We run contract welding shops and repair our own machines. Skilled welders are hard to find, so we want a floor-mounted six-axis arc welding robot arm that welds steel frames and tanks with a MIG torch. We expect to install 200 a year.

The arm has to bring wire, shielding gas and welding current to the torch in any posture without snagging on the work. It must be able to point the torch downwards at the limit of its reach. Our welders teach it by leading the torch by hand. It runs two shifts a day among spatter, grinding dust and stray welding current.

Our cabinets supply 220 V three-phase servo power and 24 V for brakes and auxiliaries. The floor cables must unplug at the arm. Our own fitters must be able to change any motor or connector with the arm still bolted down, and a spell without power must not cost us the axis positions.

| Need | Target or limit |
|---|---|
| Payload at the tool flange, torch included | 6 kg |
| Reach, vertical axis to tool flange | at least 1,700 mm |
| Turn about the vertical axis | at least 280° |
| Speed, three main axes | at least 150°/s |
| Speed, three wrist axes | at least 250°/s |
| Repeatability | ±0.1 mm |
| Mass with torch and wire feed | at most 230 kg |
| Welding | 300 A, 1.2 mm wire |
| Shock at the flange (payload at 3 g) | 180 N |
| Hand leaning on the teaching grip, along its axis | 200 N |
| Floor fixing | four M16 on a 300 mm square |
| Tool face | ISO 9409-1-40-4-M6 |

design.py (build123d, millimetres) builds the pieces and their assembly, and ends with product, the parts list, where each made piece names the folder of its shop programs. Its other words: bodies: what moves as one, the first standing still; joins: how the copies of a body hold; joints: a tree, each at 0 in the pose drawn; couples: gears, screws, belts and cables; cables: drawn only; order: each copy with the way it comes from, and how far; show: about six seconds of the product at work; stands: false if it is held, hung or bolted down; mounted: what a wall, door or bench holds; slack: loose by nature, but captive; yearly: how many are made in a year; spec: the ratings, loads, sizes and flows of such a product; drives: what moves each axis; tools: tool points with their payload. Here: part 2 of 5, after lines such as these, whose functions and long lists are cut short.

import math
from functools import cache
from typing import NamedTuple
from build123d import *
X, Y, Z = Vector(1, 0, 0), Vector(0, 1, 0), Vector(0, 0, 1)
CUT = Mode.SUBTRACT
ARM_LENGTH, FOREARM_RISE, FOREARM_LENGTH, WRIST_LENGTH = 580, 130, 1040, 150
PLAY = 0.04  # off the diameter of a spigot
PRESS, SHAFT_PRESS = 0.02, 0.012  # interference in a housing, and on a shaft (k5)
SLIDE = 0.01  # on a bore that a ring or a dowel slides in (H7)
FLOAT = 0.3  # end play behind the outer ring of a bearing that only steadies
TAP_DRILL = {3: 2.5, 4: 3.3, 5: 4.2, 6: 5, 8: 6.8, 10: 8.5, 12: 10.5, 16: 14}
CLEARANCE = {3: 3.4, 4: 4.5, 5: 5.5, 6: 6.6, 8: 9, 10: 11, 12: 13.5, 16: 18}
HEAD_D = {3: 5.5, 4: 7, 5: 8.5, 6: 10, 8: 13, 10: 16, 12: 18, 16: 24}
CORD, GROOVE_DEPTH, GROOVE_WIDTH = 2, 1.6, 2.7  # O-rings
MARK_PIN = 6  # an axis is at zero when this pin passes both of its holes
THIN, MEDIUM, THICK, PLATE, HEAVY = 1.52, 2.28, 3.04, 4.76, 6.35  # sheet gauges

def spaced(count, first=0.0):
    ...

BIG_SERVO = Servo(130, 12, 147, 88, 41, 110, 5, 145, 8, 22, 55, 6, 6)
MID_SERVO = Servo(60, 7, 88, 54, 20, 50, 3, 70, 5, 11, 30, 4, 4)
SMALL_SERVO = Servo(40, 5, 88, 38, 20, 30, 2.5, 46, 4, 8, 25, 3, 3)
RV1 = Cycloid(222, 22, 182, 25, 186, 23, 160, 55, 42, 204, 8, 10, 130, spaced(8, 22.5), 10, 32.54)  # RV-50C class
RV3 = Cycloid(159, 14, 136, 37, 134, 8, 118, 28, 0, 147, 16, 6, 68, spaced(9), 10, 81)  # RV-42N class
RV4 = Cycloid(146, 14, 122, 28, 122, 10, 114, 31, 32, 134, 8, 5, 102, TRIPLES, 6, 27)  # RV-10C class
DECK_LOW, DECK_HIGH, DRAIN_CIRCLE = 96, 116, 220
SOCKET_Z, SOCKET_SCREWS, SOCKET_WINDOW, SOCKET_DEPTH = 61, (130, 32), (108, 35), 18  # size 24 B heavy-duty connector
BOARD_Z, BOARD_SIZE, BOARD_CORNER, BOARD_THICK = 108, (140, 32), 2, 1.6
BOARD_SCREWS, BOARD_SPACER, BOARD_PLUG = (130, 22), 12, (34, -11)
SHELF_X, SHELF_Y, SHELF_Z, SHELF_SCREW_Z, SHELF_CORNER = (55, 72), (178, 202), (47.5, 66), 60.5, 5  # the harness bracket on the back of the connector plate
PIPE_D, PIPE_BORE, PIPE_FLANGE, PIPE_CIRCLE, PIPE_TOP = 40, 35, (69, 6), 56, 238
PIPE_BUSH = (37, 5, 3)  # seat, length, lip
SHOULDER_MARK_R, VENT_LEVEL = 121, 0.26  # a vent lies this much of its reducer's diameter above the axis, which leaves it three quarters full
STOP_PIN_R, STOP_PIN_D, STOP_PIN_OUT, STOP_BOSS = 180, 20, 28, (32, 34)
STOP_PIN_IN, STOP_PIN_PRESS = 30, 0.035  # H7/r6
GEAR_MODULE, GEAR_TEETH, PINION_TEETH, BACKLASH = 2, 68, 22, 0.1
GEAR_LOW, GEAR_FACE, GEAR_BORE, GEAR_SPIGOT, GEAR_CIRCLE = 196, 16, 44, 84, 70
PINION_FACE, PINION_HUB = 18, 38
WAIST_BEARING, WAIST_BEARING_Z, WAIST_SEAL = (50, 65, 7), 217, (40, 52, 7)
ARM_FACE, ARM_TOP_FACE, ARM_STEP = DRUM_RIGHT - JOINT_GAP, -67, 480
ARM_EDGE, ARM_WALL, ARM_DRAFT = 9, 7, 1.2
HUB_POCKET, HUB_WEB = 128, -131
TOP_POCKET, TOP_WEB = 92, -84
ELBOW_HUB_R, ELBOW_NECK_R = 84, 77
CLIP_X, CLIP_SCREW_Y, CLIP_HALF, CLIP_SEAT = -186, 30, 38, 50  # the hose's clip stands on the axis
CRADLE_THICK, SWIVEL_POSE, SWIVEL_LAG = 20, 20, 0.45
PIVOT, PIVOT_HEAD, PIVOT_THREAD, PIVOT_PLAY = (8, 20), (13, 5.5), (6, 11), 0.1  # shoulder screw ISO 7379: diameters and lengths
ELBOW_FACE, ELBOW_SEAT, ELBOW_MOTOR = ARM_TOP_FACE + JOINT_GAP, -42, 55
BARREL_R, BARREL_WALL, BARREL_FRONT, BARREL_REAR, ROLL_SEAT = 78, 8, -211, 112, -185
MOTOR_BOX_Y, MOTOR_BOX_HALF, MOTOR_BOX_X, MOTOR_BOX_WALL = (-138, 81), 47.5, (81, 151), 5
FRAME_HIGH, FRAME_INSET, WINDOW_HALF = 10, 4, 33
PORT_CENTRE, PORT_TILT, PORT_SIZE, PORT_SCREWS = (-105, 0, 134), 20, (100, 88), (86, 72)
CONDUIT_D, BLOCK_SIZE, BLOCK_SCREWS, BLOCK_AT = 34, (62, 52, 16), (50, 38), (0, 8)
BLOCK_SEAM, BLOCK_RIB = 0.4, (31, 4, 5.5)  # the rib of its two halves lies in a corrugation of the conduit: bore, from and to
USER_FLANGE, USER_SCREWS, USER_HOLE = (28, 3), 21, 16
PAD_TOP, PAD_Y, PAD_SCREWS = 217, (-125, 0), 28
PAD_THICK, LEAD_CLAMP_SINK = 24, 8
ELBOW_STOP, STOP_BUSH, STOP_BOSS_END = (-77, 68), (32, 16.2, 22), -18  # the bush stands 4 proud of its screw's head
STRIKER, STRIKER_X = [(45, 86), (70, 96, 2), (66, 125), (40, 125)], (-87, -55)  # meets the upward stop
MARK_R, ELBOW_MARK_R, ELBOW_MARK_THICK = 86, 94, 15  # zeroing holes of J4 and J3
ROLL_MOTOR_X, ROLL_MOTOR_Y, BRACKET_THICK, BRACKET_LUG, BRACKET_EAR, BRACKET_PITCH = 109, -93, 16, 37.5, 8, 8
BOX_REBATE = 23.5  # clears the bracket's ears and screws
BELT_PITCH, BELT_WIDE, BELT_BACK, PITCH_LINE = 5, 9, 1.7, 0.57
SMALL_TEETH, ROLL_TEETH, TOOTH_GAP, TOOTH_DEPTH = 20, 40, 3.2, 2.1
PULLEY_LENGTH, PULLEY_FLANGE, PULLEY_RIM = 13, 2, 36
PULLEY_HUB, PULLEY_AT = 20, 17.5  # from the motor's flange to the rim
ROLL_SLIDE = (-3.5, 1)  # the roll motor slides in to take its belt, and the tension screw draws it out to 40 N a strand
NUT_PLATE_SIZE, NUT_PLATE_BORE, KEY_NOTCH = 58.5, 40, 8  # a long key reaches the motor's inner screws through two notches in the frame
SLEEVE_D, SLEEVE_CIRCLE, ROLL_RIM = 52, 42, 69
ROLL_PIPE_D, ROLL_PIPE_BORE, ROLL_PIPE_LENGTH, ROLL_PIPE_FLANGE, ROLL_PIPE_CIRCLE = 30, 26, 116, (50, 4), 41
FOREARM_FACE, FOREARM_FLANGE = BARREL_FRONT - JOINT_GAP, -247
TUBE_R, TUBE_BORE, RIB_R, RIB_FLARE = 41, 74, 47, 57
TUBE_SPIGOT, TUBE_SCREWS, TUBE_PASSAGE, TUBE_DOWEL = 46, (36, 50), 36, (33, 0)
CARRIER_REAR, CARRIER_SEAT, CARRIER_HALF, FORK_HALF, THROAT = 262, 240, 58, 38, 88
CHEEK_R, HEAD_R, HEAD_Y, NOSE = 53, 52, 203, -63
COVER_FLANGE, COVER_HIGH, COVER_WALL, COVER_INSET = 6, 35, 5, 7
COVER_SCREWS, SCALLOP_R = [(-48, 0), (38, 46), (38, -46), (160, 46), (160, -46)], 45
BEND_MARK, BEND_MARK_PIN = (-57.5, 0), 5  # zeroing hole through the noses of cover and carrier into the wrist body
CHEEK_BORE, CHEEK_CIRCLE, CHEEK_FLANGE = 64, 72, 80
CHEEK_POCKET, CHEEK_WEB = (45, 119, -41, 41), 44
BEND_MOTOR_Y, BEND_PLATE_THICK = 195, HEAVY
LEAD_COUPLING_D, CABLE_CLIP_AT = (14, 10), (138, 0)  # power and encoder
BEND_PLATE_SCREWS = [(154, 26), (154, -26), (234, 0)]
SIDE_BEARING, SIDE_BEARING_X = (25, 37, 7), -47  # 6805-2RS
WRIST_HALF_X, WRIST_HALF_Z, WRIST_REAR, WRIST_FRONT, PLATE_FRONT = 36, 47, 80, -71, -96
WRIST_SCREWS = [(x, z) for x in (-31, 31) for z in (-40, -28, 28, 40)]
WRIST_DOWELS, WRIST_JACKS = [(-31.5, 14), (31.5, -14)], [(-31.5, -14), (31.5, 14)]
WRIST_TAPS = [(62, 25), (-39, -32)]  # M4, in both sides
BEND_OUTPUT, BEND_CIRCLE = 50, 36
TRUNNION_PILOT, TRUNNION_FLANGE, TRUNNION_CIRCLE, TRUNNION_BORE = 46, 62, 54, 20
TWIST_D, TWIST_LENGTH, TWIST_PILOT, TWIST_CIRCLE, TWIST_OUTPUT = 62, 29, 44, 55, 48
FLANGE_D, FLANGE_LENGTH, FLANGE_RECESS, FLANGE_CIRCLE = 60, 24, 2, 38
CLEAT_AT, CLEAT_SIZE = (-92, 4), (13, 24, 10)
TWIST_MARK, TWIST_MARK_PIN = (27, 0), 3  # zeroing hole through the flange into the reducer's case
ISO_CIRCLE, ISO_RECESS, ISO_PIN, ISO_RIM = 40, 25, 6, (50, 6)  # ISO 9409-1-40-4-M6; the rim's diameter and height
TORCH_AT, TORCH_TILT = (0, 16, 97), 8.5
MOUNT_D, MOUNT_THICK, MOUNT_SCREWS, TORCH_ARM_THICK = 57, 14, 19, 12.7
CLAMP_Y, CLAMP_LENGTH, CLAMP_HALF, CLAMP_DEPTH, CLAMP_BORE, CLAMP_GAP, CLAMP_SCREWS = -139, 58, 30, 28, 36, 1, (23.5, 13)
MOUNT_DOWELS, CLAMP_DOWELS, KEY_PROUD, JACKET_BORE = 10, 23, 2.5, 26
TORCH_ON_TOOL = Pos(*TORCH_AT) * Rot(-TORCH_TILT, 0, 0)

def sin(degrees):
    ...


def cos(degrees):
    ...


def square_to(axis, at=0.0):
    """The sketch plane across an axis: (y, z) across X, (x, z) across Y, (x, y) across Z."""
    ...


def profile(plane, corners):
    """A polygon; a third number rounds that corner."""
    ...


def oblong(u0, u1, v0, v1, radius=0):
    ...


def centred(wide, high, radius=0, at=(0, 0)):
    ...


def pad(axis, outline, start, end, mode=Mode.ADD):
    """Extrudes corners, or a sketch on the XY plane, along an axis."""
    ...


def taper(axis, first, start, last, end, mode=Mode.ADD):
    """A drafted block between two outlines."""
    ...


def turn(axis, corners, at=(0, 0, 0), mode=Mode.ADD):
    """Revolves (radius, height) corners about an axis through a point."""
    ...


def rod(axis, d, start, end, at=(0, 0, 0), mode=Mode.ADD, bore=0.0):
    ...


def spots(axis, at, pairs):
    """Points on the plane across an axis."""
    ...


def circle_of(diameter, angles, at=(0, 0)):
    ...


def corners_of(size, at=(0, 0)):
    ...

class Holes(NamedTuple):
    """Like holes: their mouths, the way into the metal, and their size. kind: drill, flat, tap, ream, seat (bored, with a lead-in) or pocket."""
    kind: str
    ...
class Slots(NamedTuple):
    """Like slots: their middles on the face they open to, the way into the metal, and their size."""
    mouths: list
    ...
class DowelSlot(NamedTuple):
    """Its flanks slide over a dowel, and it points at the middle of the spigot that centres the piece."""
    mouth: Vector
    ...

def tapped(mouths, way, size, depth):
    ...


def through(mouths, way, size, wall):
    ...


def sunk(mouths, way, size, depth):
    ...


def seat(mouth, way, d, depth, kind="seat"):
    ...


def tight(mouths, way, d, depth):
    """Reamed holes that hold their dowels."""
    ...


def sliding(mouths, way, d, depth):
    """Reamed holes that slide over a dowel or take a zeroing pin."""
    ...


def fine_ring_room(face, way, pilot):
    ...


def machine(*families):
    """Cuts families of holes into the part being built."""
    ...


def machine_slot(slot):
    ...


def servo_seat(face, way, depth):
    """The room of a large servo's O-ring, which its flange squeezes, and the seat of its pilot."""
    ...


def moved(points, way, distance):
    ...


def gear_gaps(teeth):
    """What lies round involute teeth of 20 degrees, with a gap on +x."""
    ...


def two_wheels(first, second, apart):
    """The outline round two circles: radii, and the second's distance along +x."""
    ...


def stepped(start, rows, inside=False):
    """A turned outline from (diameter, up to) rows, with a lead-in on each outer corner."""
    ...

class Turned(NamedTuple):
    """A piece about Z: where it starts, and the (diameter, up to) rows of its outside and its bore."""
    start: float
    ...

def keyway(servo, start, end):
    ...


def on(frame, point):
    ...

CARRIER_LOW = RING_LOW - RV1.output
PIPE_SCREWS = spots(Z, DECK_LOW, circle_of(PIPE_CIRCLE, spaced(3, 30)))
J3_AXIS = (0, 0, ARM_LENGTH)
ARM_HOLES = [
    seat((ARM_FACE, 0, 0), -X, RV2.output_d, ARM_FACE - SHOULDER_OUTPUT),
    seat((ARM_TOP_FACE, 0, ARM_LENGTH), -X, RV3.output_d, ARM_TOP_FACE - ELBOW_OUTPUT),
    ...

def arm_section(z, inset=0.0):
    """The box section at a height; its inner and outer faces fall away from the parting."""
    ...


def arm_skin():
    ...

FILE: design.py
@cache
def arm_room():
    """The cable way from the pocket of one hub to the pocket of the other."""
    with BuildPart() as room:
        loft([arm_section(z, ARM_WALL) for z in (40, 75, 110, 175, 240, 360, 395, 420, 445, ARM_STEP, 515)], ruled=True)
        turn(X, [(0, HUB_WEB), (HUB_POCKET / 2, HUB_WEB, 3), (HUB_POCKET / 2 + 2, -240), (0, -240)])
        turn(X, [(0, TOP_WEB), (TOP_POCKET / 2, TOP_WEB, 3), (TOP_POCKET / 2 + 2, -200), (0, -200)], J3_AXIS)
        pad(X, [(-42, ARM_LENGTH - 14), (0, ARM_STEP - 4, 21), (42, ARM_LENGTH - 14)], -100, -200)
        pad(Y, [(-135, ARM_STEP), (-118, ARM_STEP), (-100, ARM_STEP + 20, 12), (-100, ARM_STEP + 45), (-124, ARM_STEP + 45)], -26, 26)  # the conduit swings here
    return room.part


def make_lower_arm():
    with BuildPart() as part:
        add(arm_skin())
        add(arm_room(), mode=CUT)
        machine(*ARM_HOLES)
    return part.part


# ======== Elbow

J4_AXIS = (0, 0, FOREARM_RISE)
J4_SPOT = (0, FOREARM_RISE)
FRAME_TOP = MOTOR_BOX_X[0] + FRAME_HIGH
PORT = Plane(PORT_CENTRE, x_dir=Y, z_dir=(-cos(PORT_TILT), 0, -sin(PORT_TILT)))
ELBOW_CASE_SCREWS = spots(X, ELBOW_SEAT, circle_of(RV3.case_circle, spaced(RV3.case_count, 180 / RV3.case_count)))
ELBOW_MOTOR_SCREWS = spots(X, ELBOW_MOTOR, circle_of(BIG_SERVO.bolt_circle, spaced(4, 45)))
ROLL_CASE_SCREWS = spots(Y, ROLL_SEAT, circle_of(RV4.case_circle, spaced(RV4.case_count, 22.5), J4_SPOT))
REAR_COVER_SPOTS = circle_of(2 * BARREL_R - 16, spaced(6))
BRACKET_Y = ROLL_MOTOR_Y - BRACKET_THICK / 2
BRACKET_SCREWS = spots(X, FRAME_TOP, corners_of((BRACKET_PITCH, 2 * BRACKET_LUG), (BRACKET_Y, FOREARM_RISE)))
BOX_SCREWS = {side: spots(Z, FOREARM_RISE + side * (MOTOR_BOX_HALF - FRAME_INSET), [(FRAME_TOP - 5, y) for y in row])
              for side, row in ((-1, (-120, -80)), (1, (-80, 45)))}  # the lower pair lies clear of the elbow's motor
PORT_PLATE_SCREWS = [PORT.from_local_coords(spot) for spot in corners_of(PORT_SCREWS)]
STAND_SCREWS = spots(Z, PAD_TOP, [(x, y) for x in (-PAD_SCREWS, PAD_SCREWS) for y in PAD_Y])
LEAD_CLAMP_SCREW = Vector(0, PAD_Y[1], PAD_TOP)  # under the feeder's stand
STOP_SCREW = Vector(ELBOW_FACE, *ELBOW_STOP)
ELBOW_DRAIN, ELBOW_VENT = Vector(18, 0, -ELBOW_NECK_R), Vector(18, ELBOW_NECK_R, round(VENT_LEVEL * RV3.pilot_d))
PORT_TOP = PORT_CENTRE[2] + PORT_SIZE[1] / 2 * cos(PORT_TILT)
USER_GLAND, USER_SOCKET = spots(Z, PORT_TOP, [(-92, -22), (-92, 20)])
USER_SOCKET_SCREWS = [USER_SOCKET + Vector(spot) for spot in corners_of((USER_SCREWS, USER_SCREWS))]
KEY_NOTCHES = Slots(spots(X, FRAME_TOP, [(MOTOR_BOX_Y[1] - 8, FOREARM_RISE + side * MID_SERVO.bolt_circle / 2 * sin(45)) for side in (-1, 1)]), -X, 20, KEY_NOTCH, FRAME_HIGH)
ELBOW_HOLES = [
    seat((ELBOW_FACE, 0, 0), X, RV3.flange_d + 1, ELBOW_SEAT - ELBOW_FACE, "pocket"),
    seat((ELBOW_SEAT, 0, 0), X, RV3.pilot_d, RV3.pilot + 2),
    tapped(ELBOW_CASE_SCREWS, X, RV3.case_screw, 14),
    tapped([STOP_SCREW], X, 16, 36.5),
    sliding([Vector(ELBOW_FACE, 0, -ELBOW_MARK_R)], X, MARK_PIN, ELBOW_MARK_THICK + 1),
    *servo_seat((ELBOW_MOTOR, 0, 0), -X, 22),
    tapped(ELBOW_MOTOR_SCREWS, -X, BIG_SERVO.screw, 16),
    tapped(BRACKET_SCREWS, -X, 4, 10),
    seat((0, BARREL_FRONT, FOREARM_RISE), Y, RV4.flange_d + 2, ROLL_SEAT - BARREL_FRONT, "pocket"),
    seat((0, ROLL_SEAT, FOREARM_RISE), Y, RV4.pilot_d, 32),
    tapped(ROLL_CASE_SCREWS, Y, RV4.case_screw, 14),
    sliding([Vector(0, BARREL_FRONT, FOREARM_RISE + MARK_R)], Y, MARK_PIN, 12),
    tapped([point + Vector(J4_AXIS) for point in spots(Y, BARREL_REAR, REAR_COVER_SPOTS)], -Y, 4, 9),
    *[tapped(BOX_SCREWS[side], Z * -side, 4, 12) for side in (-1, 1)],
    tapped(PORT_PLATE_SCREWS, -PORT.z_dir, 5, 11),
    tapped(STAND_SCREWS, -Z, 6, 11),
    through([LEAD_CLAMP_SCREW], -Z, 6, PAD_THICK), sunk([LEAD_CLAMP_SCREW], -Z, 6, LEAD_CLAMP_SINK),
    tapped([ELBOW_VENT], -Y, 10, 12), Holes("drill", [ELBOW_VENT], -Y, TAP_DRILL[10], 29),
    tapped([ELBOW_DRAIN], Z, 10, 16),
    tapped([USER_GLAND], -Z, 12, 12),
    Holes("drill", [USER_SOCKET], -Z, USER_HOLE, 9), tapped(USER_SOCKET_SCREWS, -Z, 3, 12),
]


def motor_box_outline(inset=0.0, radius=9):
    return oblong(MOTOR_BOX_Y[0] + inset, MOTOR_BOX_Y[1] - inset, FOREARM_RISE - MOTOR_BOX_HALF + inset, FOREARM_RISE + MOTOR_BOX_HALF - inset, radius)


def port_outline(inset=0.0, beyond=0.0):
    """The box on the right of the barrel, seen along it."""
    ends = sorted((PORT.from_local_coords((0, side * (PORT_SIZE[1] / 2 - inset), beyond)) for side in (-1, 1)), key=lambda end: end.Z)
    return [(-20, ends[0].Z), (ends[0].X, ends[0].Z), (ends[1].X, ends[1].Z), (-20, ends[1].Z)]


def stop_boss(mode):
    radius = STOP_BUSH[0] / 2 + 1
    turn(X, [(0, ELBOW_FACE), (radius, ELBOW_FACE), (radius - 3, STOP_BOSS_END, 6), (0, STOP_BOSS_END)], (0, *ELBOW_STOP), mode)


@cache
def elbow_skin():
    with BuildPart() as skin:
        rod(Y, 2 * BARREL_R, BARREL_FRONT, BARREL_REAR, J4_AXIS)
        pad(X, motor_box_outline(), 20, MOTOR_BOX_X[0])
        fillet(skin.edges(Select.NEW), 5)
        for y in PAD_Y:
            taper(Z, centred(84, 40, 8, (0, y)), PAD_TOP - 26, centred(80, 36, 6, (0, y)), PAD_TOP)
            fillet(skin.edges(Select.NEW), 4)
        with BuildPart() as port:
            pad(Y, port_outline(), -PORT_SIZE[0] / 2, PORT_SIZE[0] / 2)
            fillet(port.edges().filter_by(Axis.X), 6)
        fillet(skin.edges(Select.NEW), 4)
        turn(X, [(0, ELBOW_FACE), (ELBOW_HUB_R, ELBOW_FACE), (ELBOW_HUB_R, -14, 5), (ELBOW_NECK_R, -6, 5), (ELBOW_NECK_R, ELBOW_MOTOR - 12), (0, ELBOW_MOTOR - 12)])
        pad(X, [(-68, -68, 14), (68, -68, 14), (68, 100), (-68, 100)], ELBOW_MOTOR - 16, ELBOW_MOTOR)
        for spot in circle_of(BIG_SERVO.bolt_circle, spaced(4, 45)):
            turn(X, [(0, 28), (10, 28, 5), (11, 42), (0, 42)], (0, *spot))
        pad(X, oblong(-56, 56, 30, 100), -46, ELBOW_MOTOR - 10)
        for x in (-47, 31):  # gussets
            pad(X, [(-60, -22), (-76, -22), (-156, 74), (-156, 85), (-60, 85)], x, x + 10)
        pad(X, motor_box_outline(FRAME_INSET + 0.1, 10), MOTOR_BOX_X[0], FRAME_TOP)
        pad(Y, [(-16, 200), (16, 200), (11, FOREARM_RISE + MARK_R + 8, 5), (-11, FOREARM_RISE + MARK_R + 8, 5)], BARREL_FRONT, BARREL_FRONT + 20)
        stop_boss(Mode.ADD)
        pad(X, [(-87, 64), (-66, 46), (-40, 68), (-46, 96), (-87, 96)], ELBOW_FACE + 2, -34)  # backs the stop
        pad(X, STRIKER, *STRIKER_X)
        pad(X, [(-16, 8 - ELBOW_HUB_R), (-11, -ELBOW_MARK_R - 8, 5), (11, -ELBOW_MARK_R - 8, 5), (16, 8 - ELBOW_HUB_R)], ELBOW_FACE, ELBOW_FACE + ELBOW_MARK_THICK)  # zero mark
        turn(-Y, [(0, 0), (10, 0, 2), (11, 18), (0, 18)], ELBOW_VENT)
    return skin.part


@cache
def elbow_rooms():
    """The dry room in the barrel, and the grease room in the hub."""
    bore = BARREL_R - BARREL_WALL
    with BuildPart() as dry:
        turn(Y, [(0, ROLL_SEAT + 30), (bore, ROLL_SEAT + 30, 5), (bore, BARREL_REAR - 22), (bore - 8, BARREL_REAR - 14), (bore - 8, BARREL_REAR + 5), (0, BARREL_REAR + 5)], J4_AXIS)
        turn(X, [(0, -90), (ELBOW_HUB_R + 2, -90), (ELBOW_HUB_R + 2, ELBOW_SEAT + 2), (81, ELBOW_SEAT + 7), (81, -24), (74, -17), (74, 90), (0, 90)], mode=CUT)
        stop_boss(CUT)
        for y in PAD_Y:
            pad(Z, centred(90, 30, 0, (0, y)), PAD_TOP - PAD_THICK, PAD_TOP, CUT)
        pad(X, oblong(MOTOR_BOX_Y[0] + 9, MOTOR_BOX_Y[1] - 12, FOREARM_RISE - WINDOW_HALF, FOREARM_RISE + WINDOW_HALF, 5), 30, FRAME_TOP + 5)
        with BuildPart() as port:
            pad(Y, [(x, z + 1.5) for x, z in port_outline(9, 5)], -35, 35)
            fillet(port.edges().filter_by(Axis.X), 8)
    with BuildPart() as grease:
        turn(X, [(0, ELBOW_SEAT + RV3.pilot), (64, ELBOW_SEAT + RV3.pilot), (64, ELBOW_MOTOR - 21, 5), (0, ELBOW_MOTOR - 21)])
    return dry.part, grease.part


def make_elbow_housing():
    with BuildPart() as part:
        add(elbow_skin())
        for room in elbow_rooms():
            add(room, mode=CUT)
        for notch in KEY_NOTCHES.mouths:
            pad(X, centred(KEY_NOTCHES.apart, KEY_NOTCHES.wide, at=(notch.Y, notch.Z)), notch.X, notch.X - KEY_NOTCHES.depth, CUT)
        machine(*ELBOW_HOLES)
    return part.part


BOX_SPOT_FACE = 1
MOTOR_BOX_HOLES = [holes for side in (-1, 1) for outside in [moved(BOX_SCREWS[side], Z * side, FRAME_INSET)]
                   for holes in (through(outside, Z * -side, 4, FRAME_INSET), sunk(outside, Z * -side, 4, BOX_SPOT_FACE))]


@cache
def motor_box_skin():
    with BuildPart() as skin:
        taper(X, motor_box_outline(), MOTOR_BOX_X[0], motor_box_outline(1.3), MOTOR_BOX_X[1])
        fillet(skin.edges().group_by(Axis.X)[-1], 5)
    return skin.part


@cache
def motor_box_room():
    with BuildPart() as room:
        taper(X, motor_box_outline(MOTOR_BOX_WALL + 0.5, 6), MOTOR_BOX_X[0] - 5, motor_box_outline(MOTOR_BOX_WALL + 1.3, 6), MOTOR_BOX_X[1] - MOTOR_BOX_WALL)
        fillet(room.edges().group_by(Axis.X)[-1], 3)
    return room.part


def make_motor_box():
    with BuildPart() as part:
        add(motor_box_skin())
        add(motor_box_room(), mode=CUT)
        pad(X, motor_box_outline(FRAME_INSET, 6), MOTOR_BOX_X[0], MOTOR_BOX_X[0] + BOX_REBATE, CUT)
        machine(*MOTOR_BOX_HOLES)
    return part.part


# ======== Forearm

TUBE_END = CARRIER_REAR - FOREARM_LENGTH
ROLL_OUTPUT = ROLL_SEAT - RV4.output
ROLL_OUTPUT_SCREWS = spots(Y, FOREARM_FLANGE, circle_of(RV4.output_circle, RV4.output_angles))
TUBE_SPOTS = corners_of(TUBE_SCREWS)
TUBE_DOWEL_HOLE = tight(spots(Y, TUBE_END, [TUBE_DOWEL]), Y, 6, 10)
TUBE_HOLES = [
    seat((0, FOREARM_FACE, 0), -Y, RV4.output_d, FOREARM_FACE - ROLL_OUTPUT),
    through(moved(ROLL_OUTPUT_SCREWS, Y, ROLL_OUTPUT - FOREARM_FLANGE), -Y, RV4.output_screw, ROLL_OUTPUT - FOREARM_FLANGE),
    sliding([Vector(0, FOREARM_FACE, MARK_R)], -Y, MARK_PIN, 19),
    seat((0, TUBE_END, 0), Y, TUBE_SPIGOT, 5),
    tapped(spots(Y, TUBE_END, TUBE_SPOTS), Y, 8, 20),
    TUBE_DOWEL_HOLE._replace(kind="drill"),  # reamed down to the drill's point
]


def rib_outline(top):
    return [(-13, TUBE_R - 5), (13, TUBE_R - 5), (6, top, 3), (-6, top, 3)]


@cache
def tube_skin():
    with BuildPart() as skin:
        turn(Y, [(0, FOREARM_FACE), (BARREL_R, FOREARM_FACE), (BARREL_R, FOREARM_FLANGE, 10), (TUBE_R, FOREARM_FLANGE, 3), (TUBE_R, TUBE_END), (0, TUBE_END)])
        with BuildPart(mode=Mode.PRIVATE) as rib:
            pad(Y, rib_outline(RIB_R), FOREARM_FLANGE + 2, TUBE_END)
            taper(Y, [(-8, TUBE_R), (8, TUBE_R), (5, RIB_FLARE, 3), (-5, RIB_FLARE, 3)], FOREARM_FLANGE + 2, [(-5, TUBE_R), (5, TUBE_R), (4, RIB_R - 1, 3), (-4, RIB_R - 1, 3)], FOREARM_FLANGE - 90)
        add([rib.part.rotate(Axis.Y, angle) for angle in spaced(4)])
        fillet(skin.edges(Select.NEW), 2)
        pad(Y, [(-16, BARREL_R - 8), (16, BARREL_R - 8), (11, MARK_R + 8, 5), (-11, MARK_R + 8, 5)], FOREARM_FACE, FOREARM_FACE - 18)
    return skin.part


@cache
def tube_room():
    with BuildPart() as room:
        turn(Y, [(0, FOREARM_FACE + 5), (TUBE_BORE / 2, FOREARM_FACE + 5), (TUBE_BORE / 2, TUBE_END + 55, 20), (TUBE_PASSAGE / 2, TUBE_END + 27, 10), (TUBE_PASSAGE / 2, TUBE_END - 5), (0, TUBE_END - 5)])
    return room.part


def make_forearm_tube():
    with BuildPart() as part:
        add(tube_skin())
        add(tube_room(), mode=CUT)
        machine(*TUBE_HOLES)
    return part.part


BEND_PLATE_X = CARRIER_HALF - BEND_PLATE_THICK
CHEEK_SPOTS = circle_of(CHEEK_CIRCLE, spaced(8, 22.5))
CAP_SPOTS = CHEEK_SPOTS[::2]
SPIGOT_HIGH = 4
CARRIER_DOWEL_SLOT = DowelSlot(*spots(Y, CARRIER_REAR, [TUBE_DOWEL, (0, 0)]), -Y, 6, 7)
CARRIER_HOLES = [
    seat((CARRIER_HALF, 0, 0), -X, CHEEK_BORE, CARRIER_HALF - FORK_HALF + 1),
    seat((-CARRIER_HALF, 0, 0), X, CHEEK_BORE, CARRIER_HALF - FORK_HALF + 1),
    tapped(spots(X, CARRIER_HALF, CHEEK_SPOTS), -X, 4, 12),
    tapped(spots(X, -CARRIER_HALF, CAP_SPOTS), X, 4, 10),
    *[tapped(spots(X, side * CARRIER_HALF, COVER_SCREWS), X * -side, 4, 9) for side in (-1, 1)],
    tapped(spots(X, BEND_PLATE_X, BEND_PLATE_SCREWS), -X, 4, 10),
    tapped(spots(X, -CARRIER_HALF, [CABLE_CLIP_AT]), X, 4, 9),
    through(spots(Y, CARRIER_REAR, TUBE_SPOTS), -Y, 8, CARRIER_REAR - CARRIER_SEAT),
    sunk(spots(Y, THROAT, TUBE_SPOTS), Y, 8, CARRIER_SEAT - THROAT),
    *[sliding(spots(X, side * CARRIER_HALF, [BEND_MARK]), X * -side, BEND_MARK_PIN, CARRIER_HALF - FORK_HALF + 1) for side in (-1, 1)],
]
BEND_RECESS = [(144, -38, 8), (226, -38, 14), (243, -12, 14), (243, 12, 14), (226, 38, 14), (144, 38, 8)]


def head_outline(inset=0.0):
    """The side view of the carrier and of its covers."""
    return two_wheels(CHEEK_R - inset, HEAD_R - inset, HEAD_Y)


def nose_outline(inset=0.0):
    return [(NOSE + inset, -8 + inset, 3), (NOSE + 17, -13 + inset), (NOSE + 17, 13 - inset), (NOSE + inset, 8 - inset, 3)]


@cache
def carrier_skin():
    with BuildPart() as skin:
        for side in (-1, 1):
            loft([square_to(X) * head_outline(-1), square_to(X, side * CARRIER_HALF) * head_outline()], ruled=True)
            taper(X, nose_outline(-1), 0, nose_outline(), side * CARRIER_HALF)
        turn(Y, [(0, HEAD_Y), (50, HEAD_Y), (RIB_R, CARRIER_REAR - 6, 4), (TUBE_R + 1, CARRIER_REAR), (0, CARRIER_REAR)])
    return skin.part


@cache
def carrier_room():
    """The fork, and the room for the motor and its cables."""
    with BuildPart() as room:
        pad(X, [(-80, -70), (THROAT + 32, -70), (THROAT + 32, -58), (THROAT + 4, -31, 10), (THROAT + 4, 31, 10), (THROAT + 32, 58), (THROAT + 32, 70), (-80, 70)], -FORK_HALF, FORK_HALF)
        pad(Y, centred(88, 92, 10), THROAT + 38, 214)
        pad(Y, centred(76, 72, 8), 210, 232)
        pad(Y, centred(68, 60, 8), THROAT + 13, 150)
        pad(X, centred(66, 66, 6, (BEND_MOTOR_Y, 0)), -CARRIER_HALF - 5, CARRIER_HALF + 5)
        pad(X, oblong(220, 243, -11, 11, 5), -CARRIER_HALF - 5, 0)
        rod(Y, TUBE_PASSAGE, 220, CARRIER_REAR + 9)
    return room.part


@cache
def cheek_pockets():
    """They lighten the cheeks, under the covers."""
    front, rear, low, high = CHEEK_POCKET
    with BuildPart() as pockets:
        for side in (-1, 1):
            taper(X, oblong(front + 1, rear - 1, low + 1, high - 1, 9), side * CHEEK_WEB, oblong(*CHEEK_POCKET, 10), side * (CARRIER_HALF + 5))
        fillet([edge for edge in pockets.edges() if abs(edge.center().X) < CHEEK_WEB + 0.1], 3)
    return pockets.part


def make_wrist_carrier():
    with BuildPart() as part:
        add(carrier_skin())
        turn(Y, [(0, CARRIER_REAR - 1), *stepped(CARRIER_REAR - 1, [(TUBE_SPIGOT - PLAY, CARRIER_REAR + SPIGOT_HIGH)]), (0, CARRIER_REAR + SPIGOT_HIGH)])
        add([carrier_room(), cheek_pockets()], mode=CUT)
        pad(X, BEND_RECESS, BEND_PLATE_X, CARRIER_HALF + 1, CUT)
        machine(*CARRIER_HOLES)
        machine_slot(CARRIER_DOWEL_SLOT)
    return part.part


COVER_HOLES = [
    through(spots(Z, COVER_FLANGE, COVER_SCREWS), -Z, 4, COVER_FLANGE),
    sunk(spots(Z, COVER_HIGH, COVER_SCREWS), -Z, 4, COVER_HIGH - COVER_FLANGE + 3),
    through(spots(Z, COVER_FLANGE, [BEND_MARK]), -Z, BEND_MARK_PIN, COVER_FLANGE),
]


def scallops(wall, low):
    """The cover's dome gives way to the screws along its sides."""
    radius = SCALLOP_R + wall
    for y, z in COVER_SCREWS[1:]:
        turn(Z, [(0, low), (radius, low), (radius + 1, COVER_HIGH), (0, COVER_HIGH)], (y, z + math.copysign(SCALLOP_R - 4.5, z), 0), CUT)


@cache
def cover_skin():
    with BuildPart() as skin:
        loft([Plane.XY.offset(COVER_FLANGE - 1) * head_outline(COVER_INSET - 1), Plane.XY.offset(COVER_HIGH) * head_outline(COVER_INSET + 1)], ruled=True)
        fillet(skin.edges().group_by(Axis.Z)[-1], 11)
        loft([head_outline(), Plane.XY.offset(COVER_FLANGE) * head_outline(0.3)], ruled=True)
        fillet(skin.edges(Select.NEW), 2)
        taper(Z, nose_outline(), 0, nose_outline(0.3), COVER_FLANGE)
        scallops(0, COVER_FLANGE)
    return skin.part


@cache
def cover_room():
    with BuildPart() as room:
        loft([Plane.XY.offset(-5) * head_outline(COVER_INSET + COVER_WALL - 1.3), Plane.XY.offset(COVER_HIGH - 4) * head_outline(COVER_INSET + COVER_WALL + 0.5)], ruled=True)
        fillet(room.edges().group_by(Axis.Z)[-1], 8)
        scallops(COVER_WALL - 0.5, -5)
    return room.part


def make_side_cover():
    with BuildPart() as part:
        add(cover_skin())
        add(cover_room(), mode=CUT)
        machine(*COVER_HOLES)
    return part.part


# ======== Wrist body

BEND_OUTPUT_X, BEND_SCREW_X = WRIST_HALF_X - 2, 27
BEND_SPOTS, BEND_DOWELS = circle_of(BEND_CIRCLE, spaced(6)), circle_of(BEND_CIRCLE, [30])
BEND_DOWEL_SLOT = DowelSlot(*spots(X, BEND_OUTPUT_X, [*BEND_DOWELS, (0, 0)]), -X, 5, 7)
WRIST_DOWEL_HOLES = tight(spots(Y, WRIST_FRONT, WRIST_DOWELS), Y, 4, 9)
TRUNNION_SPOTS = circle_of(TRUNNION_CIRCLE, spaced(4, 45))

WRIST_HOLES = [
    seat((WRIST_HALF_X, 0, 0), -X, BEND_OUTPUT, WRIST_HALF_X - BEND_OUTPUT_X),
    through(spots(X, BEND_OUTPUT_X, BEND_SPOTS), -X, 4, BEND_OUTPUT_X - BEND_SCREW_X),
    seat((-WRIST_HALF_X, 0, 0), X, TRUNNION_PILOT, 11),
    tapped(spots(X, -WRIST_HALF_X, TRUNNION_SPOTS), X, 3, 10),
    sunk(spots(X, 22, BEND_SPOTS), X, 4, BEND_SCREW_X - 22),
    tapped(spots(Y, WRIST_FRONT, WRIST_SCREWS), Y, 4, 12),
    *[tapped(spots(X, side * WRIST_HALF_X, WRIST_TAPS), X * -side, 4, 5) for side in (1, -1)],
    *[sliding(spots(X, side * WRIST_HALF_X, [BEND_MARK]), X * -side, BEND_MARK_PIN, 5) for side in (1, -1)],
    WRIST_DOWEL_HOLES,
]


@cache
def wrist_skin():
    with BuildPart() as skin:
        with BuildSketch(square_to(X, -WRIST_HALF_X)):
            Circle(WRIST_REAR)
            with Locations((-WRIST_REAR, 0)):
                Rectangle(2 * WRIST_REAR, 2 * WRIST_REAR)
            with Locations((WRIST_FRONT, 0)):
                Rectangle(4 * WRIST_REAR, 2 * WRIST_HALF_Z, align=(Align.MIN, Align.CENTER), mode=Mode.INTERSECT)
        extrude(amount=2 * WRIST_HALF_X)
        fillet([edge for edge in skin.edges() if edge.center().Y > WRIST_FRONT + 1], 3)
    return skin.part


@cache
def wrist_room():
    with BuildPart() as room:
        pad(Y, oblong(-27, 22.5, -41.5, 41.5, 12), WRIST_FRONT - 5, 60)
        pad(Y, oblong(-26, 21.5, -26, 26, 8), 50, 68)
    return room.part


def make_wrist_body():
    with BuildPart() as part:
        add(wrist_skin())
        add(wrist_room(), mode=CUT)
        machine(*WRIST_HOLES)
        machine_slot(BEND_DOWEL_SLOT)
    return part.part


# ======== Turned pieces, each about its own Z

PIPE_LOW, PIPE_SEAL_Z = DECK_LOW - PIPE_FLANGE[1], CARRIER_LOW + 7
WAIST_PIPE = Turned(PIPE_LOW, [(PIPE_FLANGE[0], DECK_LOW), (RV1.bore - PLAY, PIPE_SEAL_Z + 5), (PIPE_D - PLAY, PIPE_TOP)],
                    [(PIPE_BUSH[0], PIPE_LOW + PIPE_BUSH[1]), (PIPE_BORE, PIPE_TOP - PIPE_BUSH[1]), (PIPE_BUSH[0], PIPE_TOP)])
WAIST_PIPE_HOLES = [through(moved(PIPE_SCREWS, -Z, PIPE_FLANGE[1]), Z, 5, PIPE_FLANGE[1])]


def seal_groove(d, middle):
    rod(Z, d + 1, middle - GROOVE_WIDTH / 2, middle + GROOVE_WIDTH / 2, mode=CUT, bore=d - 2 * GROOVE_DEPTH)


def make_waist_pipe():
    with BuildPart() as part:
        turn(Z, WAIST_PIPE.section)
        seal_groove(RV1.bore, PIPE_SEAL_Z)
        machine(*WAIST_PIPE_HOLES)
    return part.part


PULL_PIN = Turned(-STOP_PIN_OUT, [(STOP_PIN_D + STOP_PIN_PRESS, STOP_PIN_IN)], [(TAP_DRILL[8], STOP_PIN_IN)])
PULLER_THREAD = tapped([Z * -STOP_PIN_OUT], Z, 8, 12)


def make_stop_pin():
    """Its bore lets the air out as it is pressed in."""
    with BuildPart() as part:
        turn(Z, PULL_PIN.section)
        machine(PULLER_THREAD)
    return part.part


GEAR_HIGH, GEAR_SEAT = GEAR_LOW + GEAR_FACE, GEAR_LOW + 2
GEAR_SPOTS = circle_of(GEAR_CIRCLE, spaced(6))
WAIST_GEAR = Turned(GEAR_LOW, [(GEAR_MODULE * (GEAR_TEETH + 2), GEAR_HIGH), (WAIST_BEARING[0] + 4, WAIST_BEARING_Z), (WAIST_BEARING[0] + SHAFT_PRESS, WAIST_BEARING_Z + WAIST_BEARING[2])],
                    [(GEAR_SPIGOT, GEAR_SEAT), (GEAR_BORE, WAIST_BEARING_Z + WAIST_BEARING[2])])
WAIST_GEAR_HOLES = [through(spots(Z, GEAR_HIGH, GEAR_SPOTS), -Z, 5, GEAR_HIGH - GEAR_SEAT), sunk(spots(Z, GEAR_HIGH, GEAR_SPOTS), -Z, 5, 6)]


def make_waist_gear():
    with BuildPart() as part:
        turn(Z, WAIST_GEAR.section)
        pad(Z, gear_gaps(GEAR_TEETH), GEAR_LOW, GEAR_HIGH, CUT)
        machine(*WAIST_GEAR_HOLES)
    return part.part


PINION_START = BIG_SERVO.shaft_length - PINION_FACE
WAIST_PINION = Turned(BIG_SERVO.shoulder, [(PINION_HUB, PINION_START), (GEAR_MODULE * (PINION_TEETH + 2), BIG_SERVO.shaft_length)], [(BIG_SERVO.shaft, BIG_SERVO.shaft_length)])
PINION_SET_Z = 22
WAIST_PINION_HOLES = [tapped([Vector(PINION_HUB / 2, 0, PINION_SET_Z)], -X, 6, 8)]


def make_waist_pinion():
    with BuildPart() as part:
        turn(Z, WAIST_PINION.section)
        pad(Z, gear_gaps(PINION_TEETH), PINION_START, BIG_SERVO.shaft_length, CUT)
        keyway(BIG_SERVO, 0, BIG_SERVO.shaft_length)
        machine(*WAIST_PINION_HOLES)
    return part.part


def pulley_d(teeth):
    return round(teeth * BELT_PITCH / math.pi - 2 * PITCH_LINE, 2)


def tooth_gaps(teeth):
    with BuildSketch() as gaps:
        with PolarLocations(pulley_d(teeth) / 2 - TOOTH_DEPTH + TOOTH_GAP, teeth):
            SlotOverall(2 * TOOTH_GAP, TOOTH_GAP)
    return gaps.sketch


BEND_PULLEY = Turned(0, [(PULLEY_RIM, PULLEY_FLANGE), (pulley_d(SMALL_TEETH), PULLEY_LENGTH)], [(MID_SERVO.shaft, PULLEY_LENGTH)])
MOTOR_PULLEY = BEND_PULLEY._replace(start=MID_SERVO.shoulder - PULLEY_AT, outside=[(PULLEY_HUB, 0), *BEND_PULLEY.outside])


def small_pulley(blank):
    with BuildPart() as part:
        turn(Z, blank.section)
        pad(Z, tooth_gaps(SMALL_TEETH), PULLEY_FLANGE, PULLEY_LENGTH, CUT)
        keyway(MID_SERVO, blank.start, PULLEY_LENGTH)
    return part.part


def make_motor_pulley():
    return small_pulley(MOTOR_PULLEY)


def make_bend_pulley():
    return small_pulley(BEND_PULLEY)


ROLL_RIM_THICK, ROLL_RECESS = 3, 2
ROLL_PULLEY_LENGTH = ROLL_RIM_THICK + PULLEY_LENGTH - PULLEY_FLANGE
SLEEVE_SPOTS = circle_of(SLEEVE_CIRCLE, spaced(6))
ROLL_PULLEY = Turned(0, [(ROLL_RIM, ROLL_RIM_THICK), (pulley_d(ROLL_TEETH), ROLL_PULLEY_LENGTH)], [(SLEEVE_D, ROLL_RECESS), (RV4.bore, ROLL_PULLEY_LENGTH)])
ROLL_PULLEY_HOLES = [through(spots(Z, ROLL_PULLEY_LENGTH, SLEEVE_SPOTS), -Z, 3, ROLL_PULLEY_LENGTH - ROLL_RECESS)]


def make_roll_pulley():
    with BuildPart() as part:
        turn(Z, ROLL_PULLEY.section)
        pad(Z, tooth_gaps(ROLL_TEETH), ROLL_RIM_THICK, ROLL_PULLEY_LENGTH, CUT)
        machine(*ROLL_PULLEY_HOLES)
    return part.part


ROLL_PIPE_SPOTS = circle_of(ROLL_PIPE_CIRCLE, spaced(3, 90))
ROLL_PIPE = Turned(-ROLL_PIPE_FLANGE[1], [(ROLL_PIPE_FLANGE[0], 0), (RV4.bore - 0.1, 8), (ROLL_PIPE_D, ROLL_PIPE_LENGTH)], [(ROLL_PIPE_BORE, ROLL_PIPE_LENGTH)])
ROLL_PIPE_HOLES = [through(spots(Z, ROLL_PIPE.start, ROLL_PIPE_SPOTS), Z, 3, ROLL_PIPE_FLANGE[1])]


def make_forearm_pipe():
    with BuildPart() as part:
        turn(Z, ROLL_PIPE.section)
        machine(*ROLL_PIPE_HOLES)
    return part.part


TRUNNION_THICK, JOURNAL = 6, -SIDE_BEARING_X - WRIST_HALF_X
TRUNNION = Turned(-4, [(TRUNNION_PILOT - PLAY, 0), (TRUNNION_FLANGE, TRUNNION_THICK), (SIDE_BEARING[0] + 3.5, JOURNAL), (SIDE_BEARING[0] + SHAFT_PRESS, JOURNAL + SIDE_BEARING[2])],
                  [(TRUNNION_BORE, JOURNAL + SIDE_BEARING[2])])
TRUNNION_HOLES = [through(spots(Z, TRUNNION_THICK, TRUNNION_SPOTS), -Z, 3, TRUNNION_THICK)]


def make_trunnion():
    with BuildPart() as part:
        turn(Z, TRUNNION.section)
        machine(*TRUNNION_HOLES)
    return part.part


CAP_THICK, CAP_SPIGOT = 6, CARRIER_HALF + SIDE_BEARING_X
BEARING_CAP = Turned(-CAP_THICK, [(CHEEK_FLANGE, 0), (CHEEK_BORE - PLAY, CAP_SPIGOT)], [(SIDE_BEARING[1] - 4, CAP_SPIGOT - SIDE_BEARING[2] - FLOAT), (SIDE_BEARING[1] + SLIDE, CAP_SPIGOT)])
BEARING_CAP_HOLES = [through(spots(Z, -CAP_THICK, CAP_SPOTS), Z, 4, CAP_THICK)]


def make_bearing_cap():
    with BuildPart() as part:
        turn(Z, BEARING_CAP.section)
        machine(*BEARING_CAP_HOLES)
    return part.part


ISO_SPOTS, PIN_SPOTS = circle_of(ISO_CIRCLE, spaced(4, 45)), circle_of(ISO_CIRCLE, [0])
FLANGE_SPOTS, FLANGE_SINK = circle_of(FLANGE_CIRCLE, (90, 180, 270)), 10
TOOL_FLANGE = Turned(-FLANGE_LENGTH, [(FLANGE_D, -ISO_RIM[1]), (ISO_RIM[0], 0)], [(TWIST_OUTPUT, FLANGE_RECESS - FLANGE_LENGTH), (20, -6), (ISO_RECESS, 0)])
ISO_DOWEL_HOLE = tight(spots(Z, 0, PIN_SPOTS), -Z, ISO_PIN, 7)
TOOL_FLANGE_HOLES = [
    through(spots(Z, 0, FLANGE_SPOTS), -Z, 5, FLANGE_LENGTH - FLANGE_RECESS),
    Holes("flat", spots(Z, 0, FLANGE_SPOTS), -Z, HEAD_D[5] + 0.5, FLANGE_SINK),  # narrow, to leave the rim its wall
    tapped(spots(Z, 0, ISO_SPOTS), -Z, 6, 15),
    ISO_DOWEL_HOLE,
    sliding(spots(Z, -ISO_RIM[1], [TWIST_MARK]), -Z, TWIST_MARK_PIN, FLANGE_LENGTH - ISO_RIM[1] + 0.5),
]


def make_tool_flange():
    with BuildPart() as part:
        turn(Z, TOOL_FLANGE.section)
        machine(*TOOL_FLANGE_HOLES)
    return part.part


# The mount insulates the torch's bracket from the robot: no screw or dowel touches both
MOUNT_SPOTS, MOUNT_SINK, MOUNT_WASHER = [(0, -MOUNT_SCREWS), (0, MOUNT_SCREWS)], 9, (12, 6.4, 1.6)
MOUNT_DOWEL_SPOTS = [(0, -MOUNT_DOWELS), (0, MOUNT_DOWELS)]
TORCH_MOUNT = Turned(-4, [(ISO_RECESS - PLAY, 0), (MOUNT_D, MOUNT_THICK)], [(12, MOUNT_THICK)])
TORCH_MOUNT_HOLES = [
    through(spots(Z, MOUNT_THICK, ISO_SPOTS), -Z, 6, MOUNT_THICK),
    Holes("flat", spots(Z, MOUNT_THICK, ISO_SPOTS), -Z, MOUNT_WASHER[0] + 0.5, MOUNT_SINK),
    sliding(spots(Z, MOUNT_THICK, MOUNT_DOWEL_SPOTS), -Z, 4, 6),
    through(spots(Z, 0, MOUNT_SPOTS), Z, 6, MOUNT_THICK),
    Holes("flat", spots(Z, 0, MOUNT_SPOTS), Z, MOUNT_WASHER[0] + 0.5, MOUNT_SINK),
    sliding(spots(Z, 0, PIN_SPOTS), Z, ISO_PIN, 6),
]


def make_torch_mount():
    with BuildPart() as part:
        turn(Z, TORCH_MOUNT.section)
        machine(*TORCH_MOUNT_HOLES)
    return part.part


# ======== Milled pieces, each lying on its own XY plane

BLOCK_SPOTS = [(x, y) for x, y in corners_of(BLOCK_SCREWS) if x > 0]
BLOCK_HOLES = [seat(Z * BLOCK_SIZE[2], -Z, CONDUIT_D, BLOCK_SIZE[2] - BLOCK_RIB[2], "pocket"), seat((0, 0, 0), Z, CONDUIT_D, BLOCK_RIB[1], "pocket"),
               through(spots(Z, BLOCK_SIZE[2], BLOCK_SPOTS), -Z, 4, BLOCK_SIZE[2])]


def block_section():
    with BuildSketch() as section:
        RectangleRounded(*BLOCK_SIZE[:2], 4)
        Circle(BLOCK_RIB[0] / 2, mode=CUT)
        split(bisect_by=Plane.YZ.offset(BLOCK_SEAM / 2))
    return section.sketch


def make_conduit_block():
    """One half of the conduit's clamp."""
    with BuildPart() as part:
        pad(Z, block_section(), 0, BLOCK_SIZE[2])
        machine(*BLOCK_HOLES)
    return part.part


CRADLE_FLOOR = CLIP_SEAT - 16
CRADLE_SIDE = [(PIVOT_PLAY, -11), (16, -11, 8), (32, -CLIP_HALF, 6), (CLIP_SEAT, -CLIP_HALF), (CLIP_SEAT, -21), (CRADLE_FLOOR, -21, 12)]
CRADLE_OUTLINE = CRADLE_SIDE + [(x, -y, *radius) for x, y, *radius in CRADLE_SIDE[::-1]]
CLIP_SCREWS = spots(X, CLIP_SEAT, [(side * CLIP_SCREW_Y, CRADLE_THICK / 2) for side in (-1, 1)])
PIVOT_BEARING = PIVOT[1] - PIVOT_PLAY
CRADLE_HOLES = [
    tapped(CLIP_SCREWS, -X, 6, 14),
    sunk([Vector(CRADLE_FLOOR, 0, CRADLE_THICK / 2)], -X, PIVOT[0], CRADLE_FLOOR - PIVOT_BEARING),
    sliding([Vector(PIVOT_BEARING, 0, CRADLE_THICK / 2)], -X, PIVOT[0], PIVOT[1] + 0.5),
]


def make_hose_cradle():
    with BuildPart() as part:
        pad(Z, CRADLE_OUTLINE, 0, CRADLE_THICK)
        machine(*CRADLE_HOLES)
    return part.part


def servo_spots(servo):
    return circle_of(servo.bolt_circle, spaced(4, 45))


EAR_X, BRACKET_HALF, BRACKET_END = FRAME_TOP - ROLL_MOTOR_X, 31.5, 33
BRACKET_SIDE = [(-35.5, -BRACKET_HALF, 3), (EAR_X, -BRACKET_HALF, 2.5), (EAR_X, -BRACKET_LUG - 4), (EAR_X + BRACKET_EAR, -BRACKET_LUG - 4), (EAR_X + BRACKET_EAR, -BRACKET_HALF, 2.5), (BRACKET_END, -BRACKET_HALF, 3)]
BRACKET_OUTLINE = BRACKET_SIDE + [(x, -y, *radius) for x, y, *radius in BRACKET_SIDE[::-1]]
SLIDE_MIDDLE, SLIDE_LENGTH, NUT_PLATE_Z = sum(ROLL_SLIDE) / 2, ROLL_SLIDE[1] - ROLL_SLIDE[0], BRACKET_THICK - HEAVY
TENSION_SCREW = Vector(BRACKET_END, 0, NUT_PLATE_Z + HEAVY / 2)
BRACKET_HOLES = [through([Vector(EAR_X + BRACKET_EAR, screw.Z - FOREARM_RISE, ROLL_MOTOR_Y - screw.Y) for screw in BRACKET_SCREWS], -X, 4, BRACKET_EAR), through([TENSION_SCREW], -X, 3, 3)]
NUT_PLATE_ROOM = centred(NUT_PLATE_SIZE + SLIDE_LENGTH, NUT_PLATE_SIZE + 0.5, 4.5, (SLIDE_MIDDLE, 0))
ROLL_SLOT_SPOTS = [(x + SLIDE_MIDDLE, y) for x, y in servo_spots(MID_SERVO)]
BRACKET_SLOTS = [
    Slots(spots(Z, BRACKET_THICK, [(SLIDE_MIDDLE, 0)]), -Z, SLIDE_LENGTH, PULLEY_HUB + 6, BRACKET_THICK + 0.5),
    Slots(spots(Z, NUT_PLATE_Z, ROLL_SLOT_SPOTS), -Z, SLIDE_LENGTH, 5.6, NUT_PLATE_Z + 0.5),
    Slots(spots(Z, 0, [(SLIDE_MIDDLE, 0)]), Z, SLIDE_LENGTH, MID_SERVO.pilot + 0.1, MID_SERVO.pilot_high + 0.5),  # guides the motor's pilot
]


def make_roll_bracket():
    with BuildPart() as part:
        pad(Z, BRACKET_OUTLINE, 0, BRACKET_THICK)
        for slots in BRACKET_SLOTS:
            with BuildSketch(*[Plane(mouth) for mouth in slots.mouths]):
                SlotCenterToCenter(slots.apart, slots.wide)
            extrude(amount=slots.depth, dir=slots.way, mode=CUT)
        pad(Z, NUT_PLATE_ROOM, NUT_PLATE_Z, BRACKET_THICK, CUT)
        machine(*BRACKET_HOLES)
    return part.part


NUT_PLATE_OUTLINE = centred(NUT_PLATE_SIZE, NUT_PLATE_SIZE, 4.5)
NUT_PLATE_HOLES = [tapped(spots(Z, HEAVY, servo_spots(MID_SERVO)), -Z, MID_SERVO.screw, HEAVY + 2), tapped([Vector(NUT_PLATE_SIZE / 2, 0, HEAVY / 2)], -X, 3, 10.5)]


def make_nut_plate():
    """The roll motor's screws go into it, and the tension screw draws it along the bracket."""
    with BuildPart() as part:
        pad(Z, NUT_PLATE_OUTLINE, 0, HEAVY)
        rod(Z, NUT_PLATE_BORE, 0, HEAVY, mode=CUT)
        machine(*NUT_PLATE_HOLES)
    return part.part


PLATE_THICK = WRIST_FRONT - PLATE_FRONT
TWIST_SPOTS = circle_of(TWIST_CIRCLE, spaced(6, 30))
WRIST_PLATE_OUTLINE = centred(2 * WRIST_HALF_X, 2 * WRIST_HALF_Z, 3)
CLEAT_SCREW = Vector(WRIST_HALF_X, CLEAT_AT[1], WRIST_FRONT - CLEAT_AT[0])
WRIST_PLATE_HOLES = [
    seat((0, 0, PLATE_THICK), -Z, TWIST_PILOT, 3.5),
    through(spots(Z, PLATE_THICK, WRIST_SCREWS), -Z, 4, PLATE_THICK),
    tapped(spots(Z, PLATE_THICK, TWIST_SPOTS), -Z, 3, 8),
    seat((0, 0, PLATE_THICK - 3.5), -Z, SMALL_SERVO.pilot, PLATE_THICK - 3),
    fine_ring_room((0, 0, 0), Z, SMALL_SERVO.pilot),
    fine_ring_room((0, 0, PLATE_THICK), -Z, TWIST_PILOT),
    sliding(spots(Z, PLATE_THICK, WRIST_DOWELS), -Z, 4, PLATE_THICK + 0.5),
    Holes("drill", spots(Z, PLATE_THICK, WRIST_JACKS), -Z, CLEARANCE[4], PLATE_THICK - 11), tapped(spots(Z, 0, WRIST_JACKS), Z, 4, 13),  # screws in these draw it off its dowels
    tapped(spots(Z, 0, servo_spots(SMALL_SERVO)), Z, SMALL_SERVO.screw, 9),
    tapped([CLEAT_SCREW], -X, 3, 7.5),
]


def make_wrist_plate():
    with BuildPart() as part:
        pad(Z, WRIST_PLATE_OUTLINE, 0, PLATE_THICK)
        machine(*WRIST_PLATE_HOLES)
    return part.part


def under_clamp(y, below=0):
    """A point on the back of the clamp, as (y, z) from the tool flange."""
    point = on(TORCH_ON_TOOL, (0, CLAMP_Y + y, -CLAMP_DEPTH - below))
    return point.Y, point.Z


TORCH_ARM_OUTLINE = [(-MOUNT_THICK, -26), (-MOUNT_THICK, 26), (-44, 26, 25), (*under_clamp(27, 16), 8), under_clamp(27), under_clamp(-27), (*under_clamp(-27, 22), 12), (-48, -26, 25)]
CLAMP_FOOT_SCREWS, INTO_THE_ARM = (-14, 14), Vector(-sin(TORCH_TILT), -cos(TORCH_TILT))
ARM_FOOT_DOWELS = tight([Vector(-MOUNT_THICK, z, TORCH_ARM_THICK / 2) for _, z in MOUNT_DOWEL_SPOTS], -X, 4, 7)
ARM_HEAD_DOWELS = tight([Vector(*under_clamp(side * CLAMP_DOWELS), TORCH_ARM_THICK / 2) for side in (-1, 1)], INTO_THE_ARM, 4, 7)
TORCH_ARM_HOLES = [
    tapped([Vector(-MOUNT_THICK, z, TORCH_ARM_THICK / 2) for _, z in MOUNT_SPOTS], -X, 6, 15),
    tapped([Vector(*under_clamp(y), TORCH_ARM_THICK / 2) for y in CLAMP_FOOT_SCREWS], INTO_THE_ARM, 6, 14),
    ARM_FOOT_DOWELS,
    ARM_HEAD_DOWELS,
]


def make_torch_arm():
    with BuildPart() as part:
        pad(Z, TORCH_ARM_OUTLINE, 0, TORCH_ARM_THICK)
        machine(*TORCH_ARM_HOLES)
    return part.part


CLAMP_SPLIT, CLAMP_CROWN, CLAMP_SEAT, CLAMP_FOOT_SEAT = CLAMP_GAP / 2, 25, 6, -24.5
CLAMP_SPOTS = [(x * CLAMP_SCREWS[0], CLAMP_LENGTH / 2 + z * CLAMP_SCREWS[1]) for x in (-1, 1) for z in (-1, 1)]
CLAMP_FOOT_SPOTS = [(0, CLAMP_LENGTH / 2 + z) for z in CLAMP_FOOT_SCREWS]
KNOB_PLATE_SPOTS = [(-21, CLAMP_LENGTH / 2 + z) for z in (-20, 20)]
CLAMP_BASE_OUTLINE = [(-CLAMP_HALF, -CLAMP_SPLIT), (-CLAMP_HALF, -CLAMP_DEPTH, 2), (CLAMP_HALF, -CLAMP_DEPTH, 2), (CLAMP_HALF, -CLAMP_SPLIT)]
CLAMP_CAP_OUTLINE = [(CLAMP_HALF, CLAMP_SPLIT), (CLAMP_HALF, 8), (10, CLAMP_CROWN), (-10, CLAMP_CROWN), (-CLAMP_HALF, 8), (-CLAMP_HALF, CLAMP_SPLIT)]
KEY_PIN_HOLE = tight(spots(Y, -CLAMP_BORE / 2, [(0, CLAMP_LENGTH / 2)]), -Y, 4, 8 - KEY_PROUD)  # its pin sets the torch's turn and depth
CLAMP_BASE_HOLES = [
    tapped(spots(Y, -CLAMP_SPLIT, CLAMP_SPOTS), -Y, 5, 12),
    through(spots(Y, -CLAMP_BORE / 2, CLAMP_FOOT_SPOTS), -Y, 6, CLAMP_DEPTH - CLAMP_BORE / 2),
    sunk(spots(Y, -16, CLAMP_FOOT_SPOTS), -Y, 6, -16 - CLAMP_FOOT_SEAT),
    tapped(spots(X, CLAMP_HALF, KNOB_PLATE_SPOTS), -X, 4, 9),
    sliding(spots(Y, -CLAMP_BORE / 2, [(0, CLAMP_LENGTH / 2 + side * CLAMP_DOWELS) for side in (-1, 1)]), -Y, 4, CLAMP_DEPTH - CLAMP_BORE / 2 + 0.5),
    KEY_PIN_HOLE,
]
CLAMP_CAP_HOLES = [sunk(spots(Y, 18, CLAMP_SPOTS), -Y, 5, 18 - CLAMP_SEAT), through(spots(Y, CLAMP_SEAT, CLAMP_SPOTS), -Y, 5, CLAMP_SEAT - CLAMP_SPLIT)]


def clamp_section(outline):
    with BuildSketch() as section:
        add(profile(Plane.XY, outline))
        Circle(CLAMP_BORE / 2, mode=CUT)
    return section.sketch


def make_clamp_base():
    with BuildPart() as part:
        pad(Z, clamp_section(CLAMP_BASE_OUTLINE), 0, CLAMP_LENGTH)
        machine(*CLAMP_BASE_HOLES)
    return part.part


def make_clamp_cap():
    with BuildPart() as part:
        pad(Z, clamp_section(CLAMP_CAP_OUTLINE), 0, CLAMP_LENGTH)
        machine(*CLAMP_CAP_HOLES)
    return part.part


# ======== Flat sheet pieces, each lying on its own XY plane, and the bent harness bracket

SOCKET_SPOTS, BOARD_SPOTS = corners_of(SOCKET_SCREWS, (0, SOCKET_Z)), corners_of(BOARD_SCREWS, (0, BOARD_Z))
STANDOFF_D = 4.2
EARTH_SPOT = (-69, 71)
SHELF_SPOTS, SHELF_NUT = [(side * sum(SHELF_X) / 2, SHELF_SCREW_Z) for side in (-1, 1)], (0, sum(SHELF_Y) / 2)
CLINCH_SHANK, CLINCH_BODY = (5.4, 0.9), (7.9, 2)
